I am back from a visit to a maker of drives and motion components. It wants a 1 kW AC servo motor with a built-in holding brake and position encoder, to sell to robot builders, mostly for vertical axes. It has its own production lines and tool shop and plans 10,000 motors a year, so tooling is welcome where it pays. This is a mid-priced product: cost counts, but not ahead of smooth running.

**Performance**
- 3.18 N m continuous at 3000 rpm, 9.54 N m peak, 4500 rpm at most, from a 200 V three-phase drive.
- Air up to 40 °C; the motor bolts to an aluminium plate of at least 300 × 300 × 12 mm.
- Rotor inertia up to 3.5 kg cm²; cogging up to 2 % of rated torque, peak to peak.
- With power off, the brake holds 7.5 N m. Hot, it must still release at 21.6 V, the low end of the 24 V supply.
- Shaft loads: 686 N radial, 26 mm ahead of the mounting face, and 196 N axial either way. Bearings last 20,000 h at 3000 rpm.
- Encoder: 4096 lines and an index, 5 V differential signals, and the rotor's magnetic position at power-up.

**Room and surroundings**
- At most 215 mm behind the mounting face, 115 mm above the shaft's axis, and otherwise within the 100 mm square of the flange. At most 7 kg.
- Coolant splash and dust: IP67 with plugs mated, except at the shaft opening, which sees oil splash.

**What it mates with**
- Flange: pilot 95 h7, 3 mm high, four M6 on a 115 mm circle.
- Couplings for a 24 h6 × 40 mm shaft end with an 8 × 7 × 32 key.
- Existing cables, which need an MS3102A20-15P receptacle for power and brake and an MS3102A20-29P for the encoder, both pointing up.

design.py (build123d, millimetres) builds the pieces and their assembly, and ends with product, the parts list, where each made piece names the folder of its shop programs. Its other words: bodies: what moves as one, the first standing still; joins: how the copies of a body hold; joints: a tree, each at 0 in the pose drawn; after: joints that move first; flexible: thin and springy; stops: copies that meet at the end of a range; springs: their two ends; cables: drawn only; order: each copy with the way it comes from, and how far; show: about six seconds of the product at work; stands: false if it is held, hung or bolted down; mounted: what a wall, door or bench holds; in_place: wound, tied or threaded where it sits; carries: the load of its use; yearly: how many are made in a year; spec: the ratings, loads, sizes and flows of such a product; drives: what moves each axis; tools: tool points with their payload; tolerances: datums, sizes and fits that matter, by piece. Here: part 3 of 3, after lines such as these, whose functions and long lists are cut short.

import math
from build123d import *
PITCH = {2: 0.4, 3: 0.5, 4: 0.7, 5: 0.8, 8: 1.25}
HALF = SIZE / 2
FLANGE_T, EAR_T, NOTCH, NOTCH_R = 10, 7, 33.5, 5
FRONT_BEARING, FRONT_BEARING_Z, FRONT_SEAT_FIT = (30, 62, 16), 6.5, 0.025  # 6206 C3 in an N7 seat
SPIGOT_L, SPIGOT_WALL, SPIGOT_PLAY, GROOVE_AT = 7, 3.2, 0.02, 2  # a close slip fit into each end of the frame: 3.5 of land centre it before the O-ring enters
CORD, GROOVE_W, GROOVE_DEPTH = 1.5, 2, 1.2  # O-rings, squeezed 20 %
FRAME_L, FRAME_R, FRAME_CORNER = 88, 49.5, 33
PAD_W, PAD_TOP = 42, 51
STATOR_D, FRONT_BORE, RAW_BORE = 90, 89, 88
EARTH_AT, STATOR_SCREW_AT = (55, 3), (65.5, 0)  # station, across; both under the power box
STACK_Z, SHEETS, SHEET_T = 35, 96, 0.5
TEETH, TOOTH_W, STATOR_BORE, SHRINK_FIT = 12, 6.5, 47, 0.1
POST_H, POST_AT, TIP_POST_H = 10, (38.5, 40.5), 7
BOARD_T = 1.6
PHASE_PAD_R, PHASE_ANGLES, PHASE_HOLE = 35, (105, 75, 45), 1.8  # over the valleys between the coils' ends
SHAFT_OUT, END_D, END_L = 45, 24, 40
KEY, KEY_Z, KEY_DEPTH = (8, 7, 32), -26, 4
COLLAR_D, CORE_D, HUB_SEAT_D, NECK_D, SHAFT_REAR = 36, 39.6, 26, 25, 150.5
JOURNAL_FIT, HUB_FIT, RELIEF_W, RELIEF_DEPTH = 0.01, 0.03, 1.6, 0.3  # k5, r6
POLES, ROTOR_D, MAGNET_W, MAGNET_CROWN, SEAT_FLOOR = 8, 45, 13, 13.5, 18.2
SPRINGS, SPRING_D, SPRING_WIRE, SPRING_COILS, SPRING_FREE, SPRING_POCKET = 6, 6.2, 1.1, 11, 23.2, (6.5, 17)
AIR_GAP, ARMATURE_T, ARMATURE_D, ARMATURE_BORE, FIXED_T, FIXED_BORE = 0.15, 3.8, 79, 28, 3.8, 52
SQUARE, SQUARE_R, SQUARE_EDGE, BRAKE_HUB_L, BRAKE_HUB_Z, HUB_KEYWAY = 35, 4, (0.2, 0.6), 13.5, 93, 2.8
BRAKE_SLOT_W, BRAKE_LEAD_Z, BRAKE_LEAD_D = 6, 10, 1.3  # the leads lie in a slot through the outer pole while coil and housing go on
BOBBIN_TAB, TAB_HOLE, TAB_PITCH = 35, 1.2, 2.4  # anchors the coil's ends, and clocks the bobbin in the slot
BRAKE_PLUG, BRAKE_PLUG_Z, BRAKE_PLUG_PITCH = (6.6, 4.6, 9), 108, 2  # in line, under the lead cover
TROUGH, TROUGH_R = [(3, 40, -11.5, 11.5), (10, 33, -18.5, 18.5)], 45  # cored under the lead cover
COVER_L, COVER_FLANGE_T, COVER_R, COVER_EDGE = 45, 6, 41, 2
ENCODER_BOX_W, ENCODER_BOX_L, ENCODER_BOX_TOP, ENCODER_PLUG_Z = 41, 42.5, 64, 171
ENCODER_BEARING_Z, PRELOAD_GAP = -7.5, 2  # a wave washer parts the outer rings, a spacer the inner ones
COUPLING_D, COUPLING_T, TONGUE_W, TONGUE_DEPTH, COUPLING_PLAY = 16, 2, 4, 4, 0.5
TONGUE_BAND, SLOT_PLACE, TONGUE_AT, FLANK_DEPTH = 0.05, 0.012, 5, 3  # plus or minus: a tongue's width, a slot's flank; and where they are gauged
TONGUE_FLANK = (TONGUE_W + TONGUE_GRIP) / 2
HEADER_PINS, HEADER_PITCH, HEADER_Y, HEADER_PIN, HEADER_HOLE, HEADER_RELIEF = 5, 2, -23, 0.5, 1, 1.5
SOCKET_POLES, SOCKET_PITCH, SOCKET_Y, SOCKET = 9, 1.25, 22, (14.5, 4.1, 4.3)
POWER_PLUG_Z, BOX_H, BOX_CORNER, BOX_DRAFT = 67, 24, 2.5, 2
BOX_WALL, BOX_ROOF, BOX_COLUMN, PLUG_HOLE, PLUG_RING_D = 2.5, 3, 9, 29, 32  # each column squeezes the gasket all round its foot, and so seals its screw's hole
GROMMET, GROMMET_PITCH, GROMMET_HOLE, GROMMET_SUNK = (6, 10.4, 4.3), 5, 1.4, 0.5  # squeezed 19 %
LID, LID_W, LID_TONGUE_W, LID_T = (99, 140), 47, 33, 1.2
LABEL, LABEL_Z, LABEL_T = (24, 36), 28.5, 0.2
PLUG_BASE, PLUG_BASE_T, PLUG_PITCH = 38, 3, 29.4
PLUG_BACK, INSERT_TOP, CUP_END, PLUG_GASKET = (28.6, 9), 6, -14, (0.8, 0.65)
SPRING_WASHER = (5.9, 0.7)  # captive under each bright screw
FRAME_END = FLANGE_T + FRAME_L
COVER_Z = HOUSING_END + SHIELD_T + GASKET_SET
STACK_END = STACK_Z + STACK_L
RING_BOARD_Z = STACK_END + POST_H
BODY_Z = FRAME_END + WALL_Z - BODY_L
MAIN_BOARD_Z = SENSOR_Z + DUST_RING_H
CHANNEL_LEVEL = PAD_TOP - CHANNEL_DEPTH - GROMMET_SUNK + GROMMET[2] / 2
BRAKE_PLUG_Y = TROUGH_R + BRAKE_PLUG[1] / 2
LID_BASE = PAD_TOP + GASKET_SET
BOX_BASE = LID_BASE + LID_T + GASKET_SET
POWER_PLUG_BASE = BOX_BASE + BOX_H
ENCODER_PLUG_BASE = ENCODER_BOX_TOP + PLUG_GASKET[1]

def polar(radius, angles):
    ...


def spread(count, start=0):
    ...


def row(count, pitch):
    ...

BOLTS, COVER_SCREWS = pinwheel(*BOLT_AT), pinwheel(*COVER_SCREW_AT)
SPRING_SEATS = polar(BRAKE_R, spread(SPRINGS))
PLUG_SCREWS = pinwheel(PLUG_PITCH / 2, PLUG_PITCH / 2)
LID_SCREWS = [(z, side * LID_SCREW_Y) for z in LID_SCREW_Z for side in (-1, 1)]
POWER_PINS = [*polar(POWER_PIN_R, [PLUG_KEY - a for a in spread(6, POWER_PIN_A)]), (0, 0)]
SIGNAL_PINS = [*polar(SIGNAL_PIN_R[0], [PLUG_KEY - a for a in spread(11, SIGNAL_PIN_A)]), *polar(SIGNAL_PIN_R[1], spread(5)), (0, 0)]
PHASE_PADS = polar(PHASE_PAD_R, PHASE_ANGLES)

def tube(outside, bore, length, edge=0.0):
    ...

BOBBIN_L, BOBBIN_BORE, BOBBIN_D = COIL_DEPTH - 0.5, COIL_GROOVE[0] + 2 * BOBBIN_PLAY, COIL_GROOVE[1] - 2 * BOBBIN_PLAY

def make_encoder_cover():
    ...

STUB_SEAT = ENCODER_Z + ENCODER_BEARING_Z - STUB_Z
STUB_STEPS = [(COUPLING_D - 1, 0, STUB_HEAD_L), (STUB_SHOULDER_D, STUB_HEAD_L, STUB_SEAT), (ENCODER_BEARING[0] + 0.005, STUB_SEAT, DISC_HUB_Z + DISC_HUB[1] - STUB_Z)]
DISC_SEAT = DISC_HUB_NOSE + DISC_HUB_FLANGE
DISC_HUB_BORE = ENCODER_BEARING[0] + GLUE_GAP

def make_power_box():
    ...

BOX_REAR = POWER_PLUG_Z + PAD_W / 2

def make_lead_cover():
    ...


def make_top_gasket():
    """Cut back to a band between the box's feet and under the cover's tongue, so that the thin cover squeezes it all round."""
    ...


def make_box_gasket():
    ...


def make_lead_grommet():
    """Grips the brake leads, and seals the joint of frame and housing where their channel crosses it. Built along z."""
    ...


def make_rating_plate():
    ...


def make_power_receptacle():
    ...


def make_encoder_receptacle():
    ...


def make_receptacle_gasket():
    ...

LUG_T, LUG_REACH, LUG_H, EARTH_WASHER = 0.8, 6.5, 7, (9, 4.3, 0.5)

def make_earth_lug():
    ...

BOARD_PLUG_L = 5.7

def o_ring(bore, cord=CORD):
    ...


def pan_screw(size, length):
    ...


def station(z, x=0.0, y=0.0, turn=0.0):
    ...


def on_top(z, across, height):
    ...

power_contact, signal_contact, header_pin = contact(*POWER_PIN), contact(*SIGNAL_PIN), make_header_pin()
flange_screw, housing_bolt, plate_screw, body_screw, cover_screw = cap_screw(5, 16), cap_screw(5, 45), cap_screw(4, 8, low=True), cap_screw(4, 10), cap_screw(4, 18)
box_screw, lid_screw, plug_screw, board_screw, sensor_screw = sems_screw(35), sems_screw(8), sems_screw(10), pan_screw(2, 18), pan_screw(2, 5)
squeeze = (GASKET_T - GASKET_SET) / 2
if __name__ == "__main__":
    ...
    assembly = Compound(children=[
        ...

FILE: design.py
        station(COVER_Z) * make_encoder_cover(),  # Encoder cover-1
        *[station(COVER_Z + COVER_FLANGE_T, x, y) * cover_screw for x, y in COVER_SCREWS],  # Cover screw
        station(FRAME_END - GROMMET[0] / 2, 0, CHANNEL_LEVEL) * make_lead_grommet(),  # Lead grommet-1
        on_top(0, 0, PAD_TOP - squeeze) * make_top_gasket(),  # Top gasket-1
        on_top(*EARTH_AT, PAD_TOP) * Rot(0, 0, -90) * make_earth_lug(),  # Earth lug-1
        on_top(*EARTH_AT, PAD_TOP + LUG_T) * tube(*EARTH_WASHER),  # Earth washer-1
        on_top(*EARTH_AT, PAD_TOP + LUG_T + EARTH_WASHER[2]) * pan_screw(4, 6),  # Earth screw-1
        on_top(0, 0, LID_BASE) * make_lead_cover(),  # Lead cover-1
        *[on_top(z, y, LID_BASE + LID_T) * lid_screw for z, y in LID_SCREWS],  # Lead cover screw
        on_top(0, 0, LID_BASE + LID_T - squeeze) * make_box_gasket(),  # Box gasket-1
        on_top(POWER_PLUG_Z, 0, BOX_BASE) * make_power_box(),  # Power box-1
        on_top(POWER_PLUG_Z, 0, POWER_PLUG_BASE - GROOVE_DEPTH / 2) * o_ring(PLUG_RING_D),  # Receptacle O-ring-1
        on_top(POWER_PLUG_Z, 0, POWER_PLUG_BASE) * make_power_receptacle(),  # Power receptacle-1
        *[on_top(POWER_PLUG_Z + z, y, POWER_PLUG_BASE) * power_contact for z, y in POWER_PINS],  # Power contact
        *[on_top(POWER_PLUG_Z + z, y, POWER_PLUG_BASE + PLUG_BASE_T) * box_screw for z, y in PLUG_SCREWS],  # Power box screw
        on_top(ENCODER_PLUG_Z, 0, ENCODER_BOX_TOP - (PLUG_GASKET[0] - PLUG_GASKET[1]) / 2) * make_receptacle_gasket(),  # Receptacle gasket-1
        on_top(ENCODER_PLUG_Z, 0, ENCODER_PLUG_BASE) * make_encoder_receptacle(),  # Encoder receptacle-1
        *[on_top(ENCODER_PLUG_Z + z, y, ENCODER_PLUG_BASE) * signal_contact for z, y in SIGNAL_PINS],  # Signal contact
        *[on_top(ENCODER_PLUG_Z + z, y, ENCODER_PLUG_BASE + PLUG_BASE_T) * plug_screw for z, y in PLUG_SCREWS],  # Receptacle screw
        on_top(LABEL_Z, 0, PAD_TOP) * make_rating_plate(),  # Rating plate-1
    ])


def copies(name, count):
    return [f"{name}-{k + 1}" for k in range(count)]


def made(name, material, finish, **more):
    return {name: {"folder": name.lower().replace(" ", "_"), "material": material, "finish": finish, **more}}


def sems(length, grams):
    return {"bought": f"pan head screw ISO 7045 M3 x {length} with captive spring washer", "material": "steel", "finish": "nickel", "grams": grams,
            "threads": [{"male": True, "d": 3, "pitch": PITCH[3], "from": [0, 0, 0], "to": [0, 0, SPRING_WASHER[1] - length]}]}


def point(z, across, height):
    return [z, across, HALF + height]


def lead(d, colour, *way):
    return {"d": d, "finish": f"{colour} plastic", "through": [["stator", point(*at), list(heading)] for at, heading in way]}


FORWARD, REARWARD, UPWARD = [-1, 0, 0], [1, 0, 0], [0, 0, 1]
POWER_CUP, SIGNAL_CUP = POWER_PLUG_BASE + CUP_END, ENCODER_PLUG_BASE + CUP_END
BLACK = "#17151a paint"


def put(names, way, travel):
    return {"put": [names] if isinstance(names, str) else names, "from": way, "travel": travel}


# Each lead has a loop of slack, so that its receptacle or cover can be held off while it is soldered or plugged.
# The loops in the power box, pin by pin, as points about its axis and headings
LOOPS = [
    [((-3, -4, 52.5), (-1, -0.3, 0.1)), ((-8.5, -13, 61.5), (0.9, -1, 0.8)), ((6.5, -15.5, 59.5), (0.6, 0.8, -1)), ((5, -9, 55), (-1, 0.9, -0.1))],
    [((6, 5, 56.5), (-0.6, -0.4, 1)), ((-6.5, -11, 64), (0.4, -1, 0.4)), ((4, -15, 64), (1, 0.4, -0.6)), ((10.5, -2.5, 58.5), (-0.7, 1, -0.2)), ((0.5, 1, 56), (-1, 0.1, 0.2))],
    [((-8.5, 0, 58), (-1, 0.9, -0.3)), ((-9.5, 12, 57), (0.5, 1, 0.3)), ((8, 14.5, 59.5), (0.9, -1, -1)), ((6.5, 8, 54.5), (-1, -0.8, -0.2))],
    [((-8.5, -9, 66), (1, -0.9, 0.2)), ((16, -0.5, 65), (0.1, 1, 0)), ((-7, 15.5, 63.5), (-0.5, -0.7, -1)), ((-4, 10, 57), (1, -0.5, -0.2))],
    [((12, 4, 52), (-1, 0.3, 0.6)), ((7, 8, 62), (-1, 0.4, 0.6)), ((-3, 13, 63), (-1, -0.1, 0)), ((-8.5, 7, 60), (0.3, -1, -0.4)), ((2, 2.5, 57.5), (1, -0.3, 0))],
    [((12, -2.5, 52), (-0.7, 0, 1)), ((7, -8, 61), (0, -1, 0.2)), ((-2.5, -15, 61), (-1, 0.4, 0.2)), ((-8, -9, 59.5), (0, 1, -0.8)), ((-1, -4, 56.5), (1, -0.1, 0.1))],
]
POWER_LEAD_D = 1.8  # 1.25 mm2 in ETFE


def to_pin(pin):
    return [((POWER_PLUG_Z + x, y, height), heading) for (x, y, height), heading in [*LOOPS[pin], ((*POWER_PINS[pin], POWER_CUP), UPWARD)]]


def phase_lead(pin, colour):
    """From the board's front face, out between two coils and round behind the posts to the frame's slot."""
    angle, lane = PHASE_ANGLES[pin], (-6, 6, 1)[pin]
    (x, y), (out_x, out_y) = polar(1, [angle])[0], polar(POST_AT[1], [angle + 2 * (pin == 2)])[0]
    way = [((RING_BOARD_Z, *PHASE_PADS[pin]), FORWARD), ((STACK_END + 5.2, out_x, out_y), (-0.3, x - 0.6 * (pin == 2), y + 0.6 * (pin == 2)))]
    if pin == 2:
        way += [((STACK_END + 3, *polar(POST_AT[1] + 2.4, [a])[0]), (0, *polar(1, [a + 90])[0])) for a in (60, 78)]
    return lead(POWER_LEAD_D, colour, *way, ((STACK_END + 1, lane, PAD_TOP - 3), (-1, 0, 0.8)), *to_pin(pin))


def earth_lead(pin):
    return lead(POWER_LEAD_D, "green", ((EARTH_AT[0], EARTH_AT[1] - LUG_REACH, PAD_TOP + LUG_H), UPWARD), *to_pin(pin))


def brake_lead(side):
    """From the coil, through the housing's window and a loop in the trough, to the plug."""
    z, lane, turn = BODY_Z + BRAKE_LEAD_Z, side * BRAKE_PLUG_PITCH / 2, FRAME_END + TROUGH[0][1] - 2
    return lead(BRAKE_LEAD_D, "yellow", ((z, side * TAB_PITCH / 2, BOBBIN_D / 2 - 0.3), UPWARD), ((z, side * TAB_PITCH / 2, TROUGH_R - 3.5), UPWARD), ((z + 1, 6 * side, TROUGH_R + 1), (0.4, side, 0.1)),
                ((z + 7, 11 * side, BRAKE_PLUG_Y), REARWARD), ((turn, 6 * side, BRAKE_PLUG_Y + 1), (0, -side, 0)), ((z + 6, lane, BRAKE_PLUG_Y + 1.5), FORWARD),
                ((BRAKE_PLUG_Z + 1.5 * BRAKE_PLUG[2] - 2, lane, BRAKE_PLUG_Y), FORWARD))


def brake_pigtail(side, pin):
    """From the socket to the receptacle, to which it is soldered on the bench."""
    lane = side * GROMMET_PITCH / 2
    return lead(BRAKE_LEAD_D, "yellow", ((BRAKE_PLUG_Z, side * BRAKE_PLUG_PITCH / 2, BRAKE_PLUG_Y), FORWARD), ((FRAME_END + GROMMET[0] / 2, lane, CHANNEL_LEVEL), FORWARD),
                ((BOX_REAR + 1, lane, CHANNEL_LEVEL), FORWARD), *to_pin(pin))


def signal_lead(across, pin, colour):
    z, bend = MAIN_BOARD_Z + BOARD_T + SOCKET[2] / 2, COVER_Z + 7
    return lead(0.9, colour, ((z, across, SOCKET_Y + 1 - SOCKET[1] / 2 + BOARD_PLUG_L), UPWARD), ((z - 10, across, 39), FORWARD), ((bend, pin[1], 39), FORWARD), ((bend - 3.5, pin[1], 42.5), UPWARD),
                ((bend, pin[1], 46), REARWARD), ((ENCODER_PLUG_Z + pin[0] - 4.5, pin[1], 46), REARWARD), ((ENCODER_PLUG_Z + pin[0], pin[1], SIGNAL_CUP), UPWARD))


product = {
    "name": "AC servo motor with holding brake",
    "yearly": 10000,
    "pieces": {
        **made("Stator frame", "aluminium 6063-T6", BLACK),
        **made("Front flange", "aluminium A380", BLACK),  # its mounting face is masked and stays bright
        **made("Seal plate", "aluminium A380", "aluminium"),
        **made("Lamination", "electrical steel M400-50A", "grey steel"),
        **made("Slot liner", "PET film laminated with aramid paper", "white plastic", flexible=True),
        **made("Slot wedge", "PBT-GF30 V0", "black plastic"),
        **made("End insulator", "PBT-GF30 V0", "black plastic"),
        **made("Connection board", "FR4", "green plastic"),
        **made("Shaft", "steel C45", "steel"),
        **made("Balance ring", "brass C360", "brass"),
        **made("Brake hub", "sintered steel", "steel"),
        **made("Friction disc", "bakelite", "brown plastic"),
        **made("Fixed plate", "mild steel S235", "grey steel"),
        **made("Armature", "mild steel S235", "grey steel"),
        **made("Spacer", "free-cutting steel 11SMnPb30", "grey steel"),
        **made("Brake spring", "spring steel", "steel"),
        **made("Magnet body", "sintered steel", "blackened steel"),
        **made("Bobbin", "PBT-GF30 V0", "black plastic"),
        **made("Brake housing", "aluminium A380", BLACK),
        **made("Insulating plate", "PPS-GF40", "#17151a plastic"),
        **made("Coupling disc", "nylon PA46", "black plastic"),
        **made("Encoder shaft", "stainless steel 303", "stainless steel"),
        **made("Encoder housing", "aluminium A380", "aluminium"),
        **made("Disc hub", "aluminium 6061-T6", "aluminium"),
        **made("Detector board", "FR4", "green plastic"),
        **made("Dust ring", "PBT-GF30 V0", "black plastic"),
        **made("Encoder board", "FR4", "green plastic"),
        **made("Cover gasket", "rubber NBR", "black rubber"),
        **made("Encoder cover", "aluminium A380", BLACK),
        **made("Top gasket", "rubber NBR", "black rubber"),
        **made("Box gasket", "rubber NBR", "black rubber"),
        **made("Lead grommet", "rubber NBR", "black rubber"),
        **made("Power box", "aluminium A380", BLACK),
        **made("Lead cover", "steel DC01", BLACK),
        **made("Rating plate", "PET", "#d9cdc6 plastic"),
        "Stator coil": {"bought": "enamelled copper wire 0.475 mm, class F, 150 turns", "material": "copper", "finish": "copper", "grams": 33},
        "Brake coil": {"bought": "enamelled copper wire 0.3 mm, class F, 880 turns for 24 V 16 W", "material": "copper", "finish": "copper", "grams": 95},
        "Magnet": {"bought": "NdFeB loaf magnet N42UH, 13 x 4.3 x 48, crown R13.5", "material": "steel", "finish": "nickel", "grams": 18},
        "Magnet band": {"bought": "glass-fibre banding tape 0.3 mm, epoxy prepreg", "material": "glass", "finish": "#d8cf9a plastic", "grams": 4},
        "Front bearing outer": {"bought": "ball bearing 6206-2RZ C3, 30 x 62 x 16, sealed without contact", "material": "steel", "finish": "steel", "grams": 135},
        "Front bearing inner": {"bought": "ball bearing 6206-2RZ C3, 30 x 62 x 16, sealed without contact", "material": "steel", "finish": "steel", "grams": 65},
        "Rear bearing outer": {"bought": "ball bearing 6204-2RZ, 20 x 47 x 14, sealed without contact", "material": "steel", "finish": "steel", "grams": 72},
        "Rear bearing inner": {"bought": "ball bearing 6204-2RZ, 20 x 47 x 14, sealed without contact", "material": "steel", "finish": "steel", "grams": 34},
        "Encoder bearing outer": {"bought": "BEARING 688"},
        "Encoder bearing inner": {"bought": "BEARING 688"},
        "Oil seal": {"bought": "radial shaft seal DIN 3760 AS 30 x 45 x 7 FKM, with dust lip", "material": "rubber FKM", "finish": "black rubber", "grams": 10},
        "Seal plate O-ring": {"bought": "ORING 67x2", "material": "rubber NBR"},
        "Receptacle O-ring": {"bought": "ORING 32x1.5", "material": "rubber NBR"},
        "Front O-ring": {"bought": "ORING 86x1.5", "material": "rubber NBR"},

        "Rear O-ring": {"bought": "ORING 87x1.5", "material": "rubber NBR"},
        "Wave washer": {"bought": "wave spring washer 46.4 x 39.4 x 0.4 for a 47 mm bearing, free height 3.8, 130 N at 2", "material": "spring steel", "finish": "blackened steel", "flexible": True, "grams": 1.5},
        "Front circlip": {"bought": "circlip DIN 471 30 x 1.5", "material": "spring steel", "finish": "blackened steel", "flexible": True, "grams": 3.3},
        "Preload washer": {"bought": "wave spring washer 15.6 x 13 x 0.2 for a 16 mm bearing, three waves, free height 2.5, 15 N at 2", "material": "spring steel", "finish": "blackened steel", "flexible": True, "grams": 0.1},
        "Bearing spacer": {"bought": "ground spacer for inner rings, 8 x 10 x 2", "material": "steel", "finish": "steel", "grams": 0.4},
        "Rear circlip": {"bought": "circlip DIN 471 20 x 1.2", "material": "spring steel", "finish": "blackened steel", "flexible": True, "grams": 1.3},
        "Shaft key": {"bought": "parallel key DIN 6885 A 8 x 7 x 32", "material": "steel C45", "finish": "steel", "grams": 13},
        "Hub key": {"bought": "parallel key DIN 6885 A 6 x 6 x 12", "material": "steel C45", "finish": "steel", "grams": 3},
        "Code disc": {"bought": "glass code disc 40 x 12 x 1, 4096 lines, index and tracks for 8 poles", "material": "glass", "finish": "clear", "grams": 3},
        "Reticle": {"bought": "chrome-on-glass reticle 6 x 5 x 0.5, gratings in quadrature for the 4096-line disc, windows for index and poles", "material": "glass", "finish": "clear", "grams": 0.04},
        "Detector": {"bought": "photodiode array with comparators 5 V, clear SO-8, A B Z outputs that give the pole signals U V W at power-up, rated to 105 C", "material": "PC", "finish": "black plastic", "grams": 0.1},
        "Emitter": {"bought": "point-source infrared LED for encoders, TO-46 with collimating lens, 1.5 degrees, 850 nm, 20 mA, rated to 105 C", "material": "glass", "finish": "clear", "grams": 0.3},
        "Pin header": {"bought": "board stacking header 1 x 5, 2 mm pitch, rated to 105 C", "material": "PA6", "finish": "black plastic", "grams": 0.05},
        "Header pin": {"bought": "board stacking header 1 x 5, 2 mm pitch, rated to 105 C", "material": "brass C260", "finish": "gold", "grams": 0.04},
        "Brake socket": {"bought": "keyed in-line socket, 2 mm pitch, 2 poles, 3 A, rated to 105 C", "material": "PA6", "finish": "black plastic", "grams": 0.2},
        "Brake plug": {"bought": "keyed plug, 2 mm pitch, 2 poles, 3 A, rated to 105 C", "material": "PA6", "finish": "black plastic", "grams": 0.1},
        "Line driver": {"bought": "quad RS-422 line driver 5 V, SO-16, rated to 125 C", "material": "PC", "finish": "black plastic", "grams": 0.15},
        "Board socket": {"bought": "keyed side-entry board socket, 1.25 mm pitch, 9 poles, 1 A, rated to 105 C", "material": "PA6", "finish": "white plastic", "grams": 0.4},
        "Board plug": {"bought": "keyed plug, 1.25 mm pitch, 9 poles, 1 A, rated to 105 C", "material": "PA6", "finish": "white plastic", "grams": 0.3},
        "Power receptacle": {"bought": "receptacle MS3102A20-15P, 7 contacts 23 A 500 V", "material": "aluminium", "finish": "#38363a paint", "grams": 34},
        "Power contact": {"bought": "receptacle MS3102A20-15P, 7 contacts 23 A 500 V", "material": "brass C360", "finish": "silver", "grams": 1.7},
        "Encoder receptacle": {"bought": "receptacle MS3102A20-29P, 17 contacts 13 A", "material": "aluminium", "finish": "#4b4630 paint", "grams": 34},
        "Signal contact": {"bought": "receptacle MS3102A20-29P, 17 contacts 13 A", "material": "brass C360", "finish": "silver", "grams": 0.7},
        "Receptacle gasket": {"bought": "flange gasket MS52000 for shell 20", "material": "rubber CR", "finish": "black rubber", "grams": 1},
        "Earth lug": {"bought": "ring terminal M4, 1.5 mm2, bent up", "material": "copper", "finish": "tin", "grams": 0.7},
        # Every screw is set with thread-locking compound, except those that have a spring washer.
        "Earth washer": {"bought": "DIN137 M4"},
        "Earth screw": {"bought": "ISO7045 M4x6"},
        "Stator screw": {"bought": "ISO4026 M4x8"},
        "Seal plate screw": {"bought": "low head cap screw DIN 7984 M4 x 8", "material": "steel", "finish": "blackened steel", "grams": 1.3,
                             "threads": [{"male": True, "d": 4, "pitch": PITCH[4], "from": [0, 0, 0], "to": [0, 0, -8]}]},
        "Flange screw": {"bought": "ISO4762 M5x16", "finish": "blackened steel"},
        "Housing bolt": {"bought": "ISO4762 M5x45", "finish": "blackened steel"},
        "Brake screw": {"bought": "ISO10642 M3x20"},
        "Magnet body screw": {"bought": "ISO4762 M4x10"},
        "Encoder screw": {"bought": "ISO4762 M3x35"},
        "Detector board screw": {"bought": "ISO7045 M2x5"},
        "Encoder board screw": {"bought": "ISO7045 M2x18"},
        "Cover screw": {"bought": "ISO4762 M4x18", "finish": "blackened steel"},
        "Lead cover screw": sems(8, 0.7),
        "Receptacle screw": sems(10, 0.8),
        "Power box screw": sems(35, 1.9),
    },
    "bodies": {
        "stator": ["Stator frame-1"],
        # The friction disc also floats along its hub, and the coupling disc slides in its two slots
        "rotor": ["Shaft-1", "Shaft key-1", *copies("Magnet", POLES), *copies("Balance ring", 2), "Magnet band-1", "Front bearing inner-1", "Front circlip-1", "Hub key-1", "Brake hub-1",
                  "Friction disc-1", "Rear bearing inner-1", "Rear circlip-1", "Coupling disc-1", "Encoder shaft-1", *copies("Encoder bearing inner", 2), "Bearing spacer-1", "Disc hub-1", "Code disc-1"],
        "armature": ["Armature-1"],
    },
    "joins": [
        *[[a, b, "glue"] for a, b in zip(copies("Lamination", SHEETS), copies("Lamination", SHEETS)[1:])],  # bonding varnish
        *[[sheet, "Stator frame-1", "press"] for sheet in copies("Lamination", SHEETS)],  # the frame is shrunk on over retaining compound
        ["End insulator-1", "Lamination-1", "glue"], ["End insulator-2", f"Lamination-{SHEETS}", "glue"],  # impregnating varnish
        *[[liner, coil, "glue"] for liner, coil in zip(copies("Slot liner", TEETH), copies("Stator coil", TEETH))],
        *[[wedge, coil, "glue"] for wedge, coil in zip(copies("Slot wedge", TEETH), copies("Stator coil", TEETH))],
        *[[coil, cap, "tie"] for coil in copies("Stator coil", TEETH) for cap in copies("End insulator", 2)],
        *[[coil, "Connection board-1", "solder"] for coil in copies("Stator coil", TEETH)],
        *[[magnet, "Shaft-1", "glue"] for magnet in copies("Magnet", POLES)],
        *[[ring, "Shaft-1", "press"] for ring in [*copies("Balance ring", 2), "Front bearing inner-1", "Rear bearing inner-1", "Shaft key-1", "Hub key-1", "Brake hub-1"]],
        *[["Magnet band-1", under, "glue"] for under in [*copies("Magnet", POLES), *copies("Balance ring", 2)]],
        *[[clip, "Shaft-1", "snap"] for clip in ("Front circlip-1", "Rear circlip-1")],
        ["Oil seal-1", "Seal plate-1", "press"], ["Front bearing outer-1", "Front flange-1", "press"],
        ["Bobbin-1", "Magnet body-1", "glue"], ["Brake coil-1", "Bobbin-1", "tie"],  # potted, with the splices in the slot
        ["Brake socket-1", "Brake housing-1", "glue"], ["Brake plug-1", "Brake socket-1", "press"],  # bedded in silicone; held by its contacts and a latch
        *[[ring, "Encoder shaft-1", "press"] for ring in copies("Encoder bearing inner", 2)],
        ["Disc hub-1", "Encoder shaft-1", "glue"],  # bonded with a shim in the reading gap
        *[[ring, "Encoder housing-1", "glue"] for ring in copies("Encoder bearing outer", 2)],  # cured under the washer's preload
        ["Code disc-1", "Disc hub-1", "glue"],  # chrome side forward; its track is centred to 5 um, and its index set over the shaft's slot, before the glue is cured
        ["Reticle-1", "Detector-1", "glue"],
        ["Detector-1", "Detector board-1", "solder"], *[[pin, board, "solder"] for pin in copies("Header pin", HEADER_PINS) for board in ("Detector board-1", "Encoder board-1")],
        ["Emitter-1", "Encoder board-1", "solder"], ["Board socket-1", "Encoder board-1", "solder"], ["Line driver-1", "Encoder board-1", "solder"],
        ["Board plug-1", "Board socket-1", "press"],  # held by its contacts and a latch
        ["Rating plate-1", "Stator frame-1", "glue"],
    ],
    "joints": [
        {"name": "brake", "type": "slide", "on": "stator", "moves": "armature", "at": point(BODY_Z, 0, 0), "axis": REARWARD, "range": [0, AIR_GAP]},
        {"name": "shaft", "type": "hinge", "on": "stator", "moves": "rotor", "at": point(FRONT_BEARING_Z, 0, 0), "axis": FORWARD, "after": {"brake": AIR_GAP}},
    ],
    "stops": [{"joint": "brake", "at": 0, "between": ["Armature-1", "Friction disc-1"]}, {"joint": "brake", "at": AIR_GAP, "between": ["Armature-1", "Magnet body-1"]}],
    "springs": [{"copy": name, "from": ["armature", point(BODY_Z - AIR_GAP, x, y)], "to": ["stator", point(BODY_Z + SPRING_POCKET[1], x, y)]} for name, (x, y) in zip(copies("Brake spring", SPRINGS), SPRING_SEATS)],
    # 0.56 N m/A with hot magnets; with drag and saturation, 6.1 A rated and 19.5 A peak; 4500 rpm. A phase has 0.5 ohm.
    "drives": [{"joint": "shaft", "by": ["Stator coil-1", "Magnet-1"], "rated": 3.18, "peak": 9.54, "speed": 27000, "brake": True}],
    "tools": [{"on": "Shaft-1", "at": point(KEY_Z, 0, 0), "payload_kg": 70}],
    "carries": [{"on": ["Shaft-1"], "newtons": 686}],
    # Rails, all from the drive's cabinet, which holds their fuses and the overload trip, and whose emergency stop cuts the first two:
    #   200 V three-phase, 6.1 A rated, 19.5 A peak; the sequence A, B, C turns the shaft forward: inverter - power receptacle A, B, C - 1.25 mm2 leads - connection board - twelve coils in star
    #   24 V, 0.67 A: brake relay with its surge absorber - power receptacle E, F - 0.3 mm2 leads - plug under the lead cover - brake coil
    #   5 V, 0.15 A: encoder supply - encoder receptacle H, G - plug - encoder board - emitter, line driver and detector board
    #   Signals A, B, Z: line driver - plug - encoder receptacle A to F - the drive's counter; J is the frame
    #   Earth: power receptacle D - 1.25 mm2 lead - lug on its own screw and a bare seat in the frame;
    #     from there metal to metal, under screws: to flange and housing by their bare faces, to the power box by its feet and on to the receptacle, to the lead cover by its collars
    "cables": [
        *[phase_lead(k, colour) for k, colour in enumerate(("red", "white", "blue"))],
        earth_lead(3), brake_lead(1), brake_lead(-1), brake_pigtail(1, 4), brake_pigtail(-1, 5),
        *[signal_lead(across, pin, colour) for across, pin, colour in zip(row(SOCKET_POLES, SOCKET_PITCH), SIGNAL_PINS, ("blue", "white", "yellow", "grey", "purple", "orange", "black", "red", "green"))],
    ],
    "order": [
        {"put": ["Stator frame-1"]},
        {"group": "wound stator", "steps": [
            {"put": ["Lamination-1"]},
            *[put(sheet, REARWARD, 5) for sheet in copies("Lamination", SHEETS)[1:]],
            put("End insulator-1", FORWARD, 10), put("End insulator-2", REARWARD, 10),
            put(copies("Slot liner", TEETH), REARWARD, 65),
            {"put": copies("Stator coil", TEETH), "in_place": "wound"},  # by a needle, through the slots' mouths and down the lanes
            put(copies("Slot wedge", TEETH), REARWARD, 65),
            put("Connection board-1", REARWARD, 10)]},
        put("@wound stator", REARWARD, 80), put("Stator screw-1", UPWARD, 15),
        {"group": "front end", "steps": [
            {"put": ["Front flange-1"]},
            put("Front O-ring-1", REARWARD, 20),
            put(["Front bearing outer-1", "Front bearing inner-1"], FORWARD, 30),
            {"group": "magnet rotor", "steps": [
                {"put": ["Shaft-1"]},
                put("Balance ring-1", FORWARD, 85),
                *[put(magnet, [0, y, z], 10) for magnet, (y, z) in zip(copies("Magnet", POLES), polar(1, spread(POLES)))],
                put("Balance ring-2", REARWARD, 75),
                {"put": ["Magnet band-1"], "in_place": "wound"},
                put("Hub key-1", UPWARD, 15)]},
            put("@magnet rotor", REARWARD, 75),
            put("Front circlip-1", FORWARD, 55),
            put("Seal plate O-ring-1", FORWARD, 55), put("Seal plate-1", FORWARD, 55),
            put(copies("Seal plate screw", 3), FORWARD, 15),  # to 0.9 N m only, in turn: the plate bridges its nip
            put("Oil seal-1", FORWARD, 55)]},
        put("@front end", FORWARD, 150),
        put(copies("Flange screw", 4), FORWARD, 25),
        put("Brake hub-1", REARWARD, 65),  # warmed
        {"group": "brake", "steps": [
            {"put": ["Magnet body-1"]},
            {"group": "wound bobbin", "steps": [{"put": ["Bobbin-1"]}, {"put": ["Brake coil-1"], "in_place": "wound"}]},
            put("@wound bobbin", FORWARD, 20),
            put(copies("Brake spring", SPRINGS), FORWARD, 20), put(copies("Spacer", 3), FORWARD, 10),
            put("Armature-1", FORWARD, 15), put("Friction disc-1", FORWARD, 10), put("Fixed plate-1", FORWARD, 10),
            put(copies("Brake screw", 3), FORWARD, 25)]},  # the screws draw the springs down, with the disc centred on a mandrel
        put("@brake", REARWARD, 60),  # slid on to the hub in plain view; it then turns with the shaft, which brings its slot to the top
        put(["Rear bearing outer-1", "Rear bearing inner-1"], REARWARD, 25), put("Rear circlip-1", REARWARD, 10),
        {"group": "rear unit", "steps": [{"put": ["Brake housing-1"]}, put("Rear O-ring-1", FORWARD, 10), put("Wave washer-1", FORWARD, 60)]},
        put("@rear unit", REARWARD, 65),  # a slip fit over bearing and brake; the leads are drawn out through its window
        put(copies("Housing bolt", 4), REARWARD, 50), put(copies("Magnet body screw", 3), REARWARD, 25),
        {"group": "sealed plate", "steps": [{"put": ["Insulating plate-1"]}, put("Rear O-ring-2", FORWARD, 10)]},
        put("@sealed plate", REARWARD, 15),
        put("Coupling disc-1", REARWARD, 20),
        {"group": "encoder", "steps": [
            {"put": ["Encoder housing-1"]},
            {"group": "encoder spindle", "steps": [
                {"put": ["Encoder shaft-1"]},  # its head on the anvil, in a sleeve that centres the washer; the ram bears on the inner rings only
                put(["Encoder bearing outer-1", "Encoder bearing inner-1"], REARWARD, 25), put(["Preload washer-1", "Bearing spacer-1"], REARWARD, 20),
                put(["Encoder bearing outer-2", "Encoder bearing inner-2"], REARWARD, 15)]},
            put("@encoder spindle", FORWARD, 25),  # a slip fit, with retaining compound on the outer rings
            {"group": "detector", "steps": [{"put": ["Detector board-1"]}, put("Detector-1", REARWARD, 5), put("Reticle-1", REARWARD, 5),
                                            put(["Pin header-1", *copies("Header pin", HEADER_PINS)], REARWARD, 8)]},
            put("@detector", REARWARD, 12), put(copies("Detector board screw", 2), REARWARD, 15),
            put("Disc hub-1", REARWARD, 15), put("Code disc-1", REARWARD, 15), put("Dust ring-1", REARWARD, 20),
            {"group": "main board", "steps": [{"put": ["Encoder board-1"]}, put("Emitter-1", FORWARD, 8), put("Line driver-1", REARWARD, 5), put("Board socket-1", REARWARD, 5)]},
            put("@main board", REARWARD, 12), put(copies("Encoder board screw", 4), REARWARD, 25)]},
        put("@encoder", REARWARD, 20),
        put(copies("Encoder screw", 3), REARWARD, 50), put("Board plug-1", UPWARD, 10),
        put("Cover gasket-1", REARWARD, 45),
        {"group": "wired cover", "steps": [
            {"put": ["Encoder cover-1"]},
            put("Receptacle gasket-1", UPWARD, 10),
            put(["Encoder receptacle-1", *copies("Signal contact", len(SIGNAL_PINS))], UPWARD, 25), put(copies("Receptacle screw", 4), UPWARD, 30)]},
        put("@wired cover", REARWARD, 45), put(copies("Cover screw", 4), REARWARD, 55),  # to 1.5 N m: the cover seats on the plate's raised ring
        put("Earth lug-1", UPWARD, 10), put("Earth washer-1", UPWARD, 10), put("Earth screw-1", UPWARD, 15),
        {"group": "brake connector", "steps": [{"put": ["Brake socket-1"]}, put("Brake plug-1", REARWARD, 8)]}, put("@brake connector", UPWARD, 10),
        put("Lead grommet-1", UPWARD, 10), put("Top gasket-1", UPWARD, 15), put("Lead cover-1", UPWARD, 15), put(copies("Lead cover screw", 4), UPWARD, 15),
        put("Box gasket-1", UPWARD, 15), put("Power box-1", UPWARD, 15), put("Receptacle O-ring-1", UPWARD, 10),
        put(["Power receptacle-1", *copies("Power contact", len(POWER_PINS))], UPWARD, 25), put(copies("Power box screw", 4), UPWARD, 55),
        put("Shaft key-1", UPWARD, 15), put("Rating plate-1", UPWARD, 10),
    ],
    "show": [{"move": {"brake": AIR_GAP}, "seconds": 0.4}, {"move": {"shaft": 90}, "seconds": 0.7}, {"move": {"shaft": 180}, "seconds": 0.7}, {"move": {"shaft": 1080}, "seconds": 2, "steady": True},
             {"move": {"shaft": 0}, "seconds": 2}, {"move": {"brake": 0}, "seconds": 0.4}],
    # Spigots: the bearings' seats lie within 0.05 of the stator's axis. Brake hub: H7/r6. Coupling: each leaf keeps its grip. Disc hub: the disc runs true.
    "tolerances": {
        "Front flange": {"features": [{"at": [(FRONT_BORE - SPIGOT_PLAY) / 2, 0, FLANGE_T + SPIGOT_L - 2], "size": "h6", "position": 0.02}]},
        "Brake housing": {"features": [{"at": [(STATOR_D - SPIGOT_PLAY) / 2, 0, 2 - SPIGOT_L], "size": "h6", "position": 0.02}]},
        "Stator frame": {"features": [{"at": [FRONT_BORE / 2, 0, SPIGOT_L - 2], "size": "H7"}, {"at": [STATOR_D / 2, 0, FRAME_L + 2 - SPIGOT_L], "size": "H7"}]},
        "Brake hub": {"features": [{"at": [HUB_SEAT_D / 2, 0, BRAKE_HUB_L / 2], "size": "H7"}]},
        "Shaft": {"features": [{"at": [(HUB_SEAT_D + HUB_FIT) / 2, 0, BRAKE_HUB_Z + BRAKE_HUB_L / 2], "size": [-0.002, 0.011]},
                               *[{"at": [x, TONGUE_AT, SHAFT_REAR - FLANK_DEPTH], "place": SLOT_PLACE} for x in row(2, TONGUE_W)]]},
        "Encoder shaft": {"features": [{"at": [STUB_STEPS[-1][0] / 2, 0, STUB_SEAT + PRELOAD_GAP], "size": "h5"},
                                       *[{"at": [TONGUE_AT, y, FLANK_DEPTH], "place": SLOT_PLACE} for y in row(2, TONGUE_W)]]},
        "Coupling disc": {"datums": [[TONGUE_AT, TONGUE_AT, 0], [TONGUE_FLANK, TONGUE_AT, -FLANK_DEPTH], [TONGUE_AT, -TONGUE_FLANK, COUPLING_T + FLANK_DEPTH]],  # each leaf is gauged from its lug
                          "features": [{"at": at, "place": TONGUE_BAND} for at in ([-TONGUE_FLANK, TONGUE_AT, -FLANK_DEPTH], [TONGUE_AT, TONGUE_FLANK, COUPLING_T + FLANK_DEPTH])]},
        "Disc hub": {"features": [{"at": [DISC_HUB_BORE / 2, 0, DISC_SEAT], "size": "H6"}]},
    },
    "stands": False,
    "mounted": ["Front flange-1"],
    "spec": {"grams": 6000, "size": [238, 100, 150], "volts": 200, "watts": 1000, "ip": 67, "mates": [["Front flange-1", "PCD 115"]],
             "loads": [{"on": "Shaft-1", "newtons": 686, "way": [0, 0, -1], "at": point(KEY_Z, 0, 0)}, {"on": "Shaft-1", "newtons": 196, "way": REARWARD, "at": point(-SHAFT_OUT, 0, 0)},
                       {"joint": "shaft", "newton_metres": 9.54}]},
}
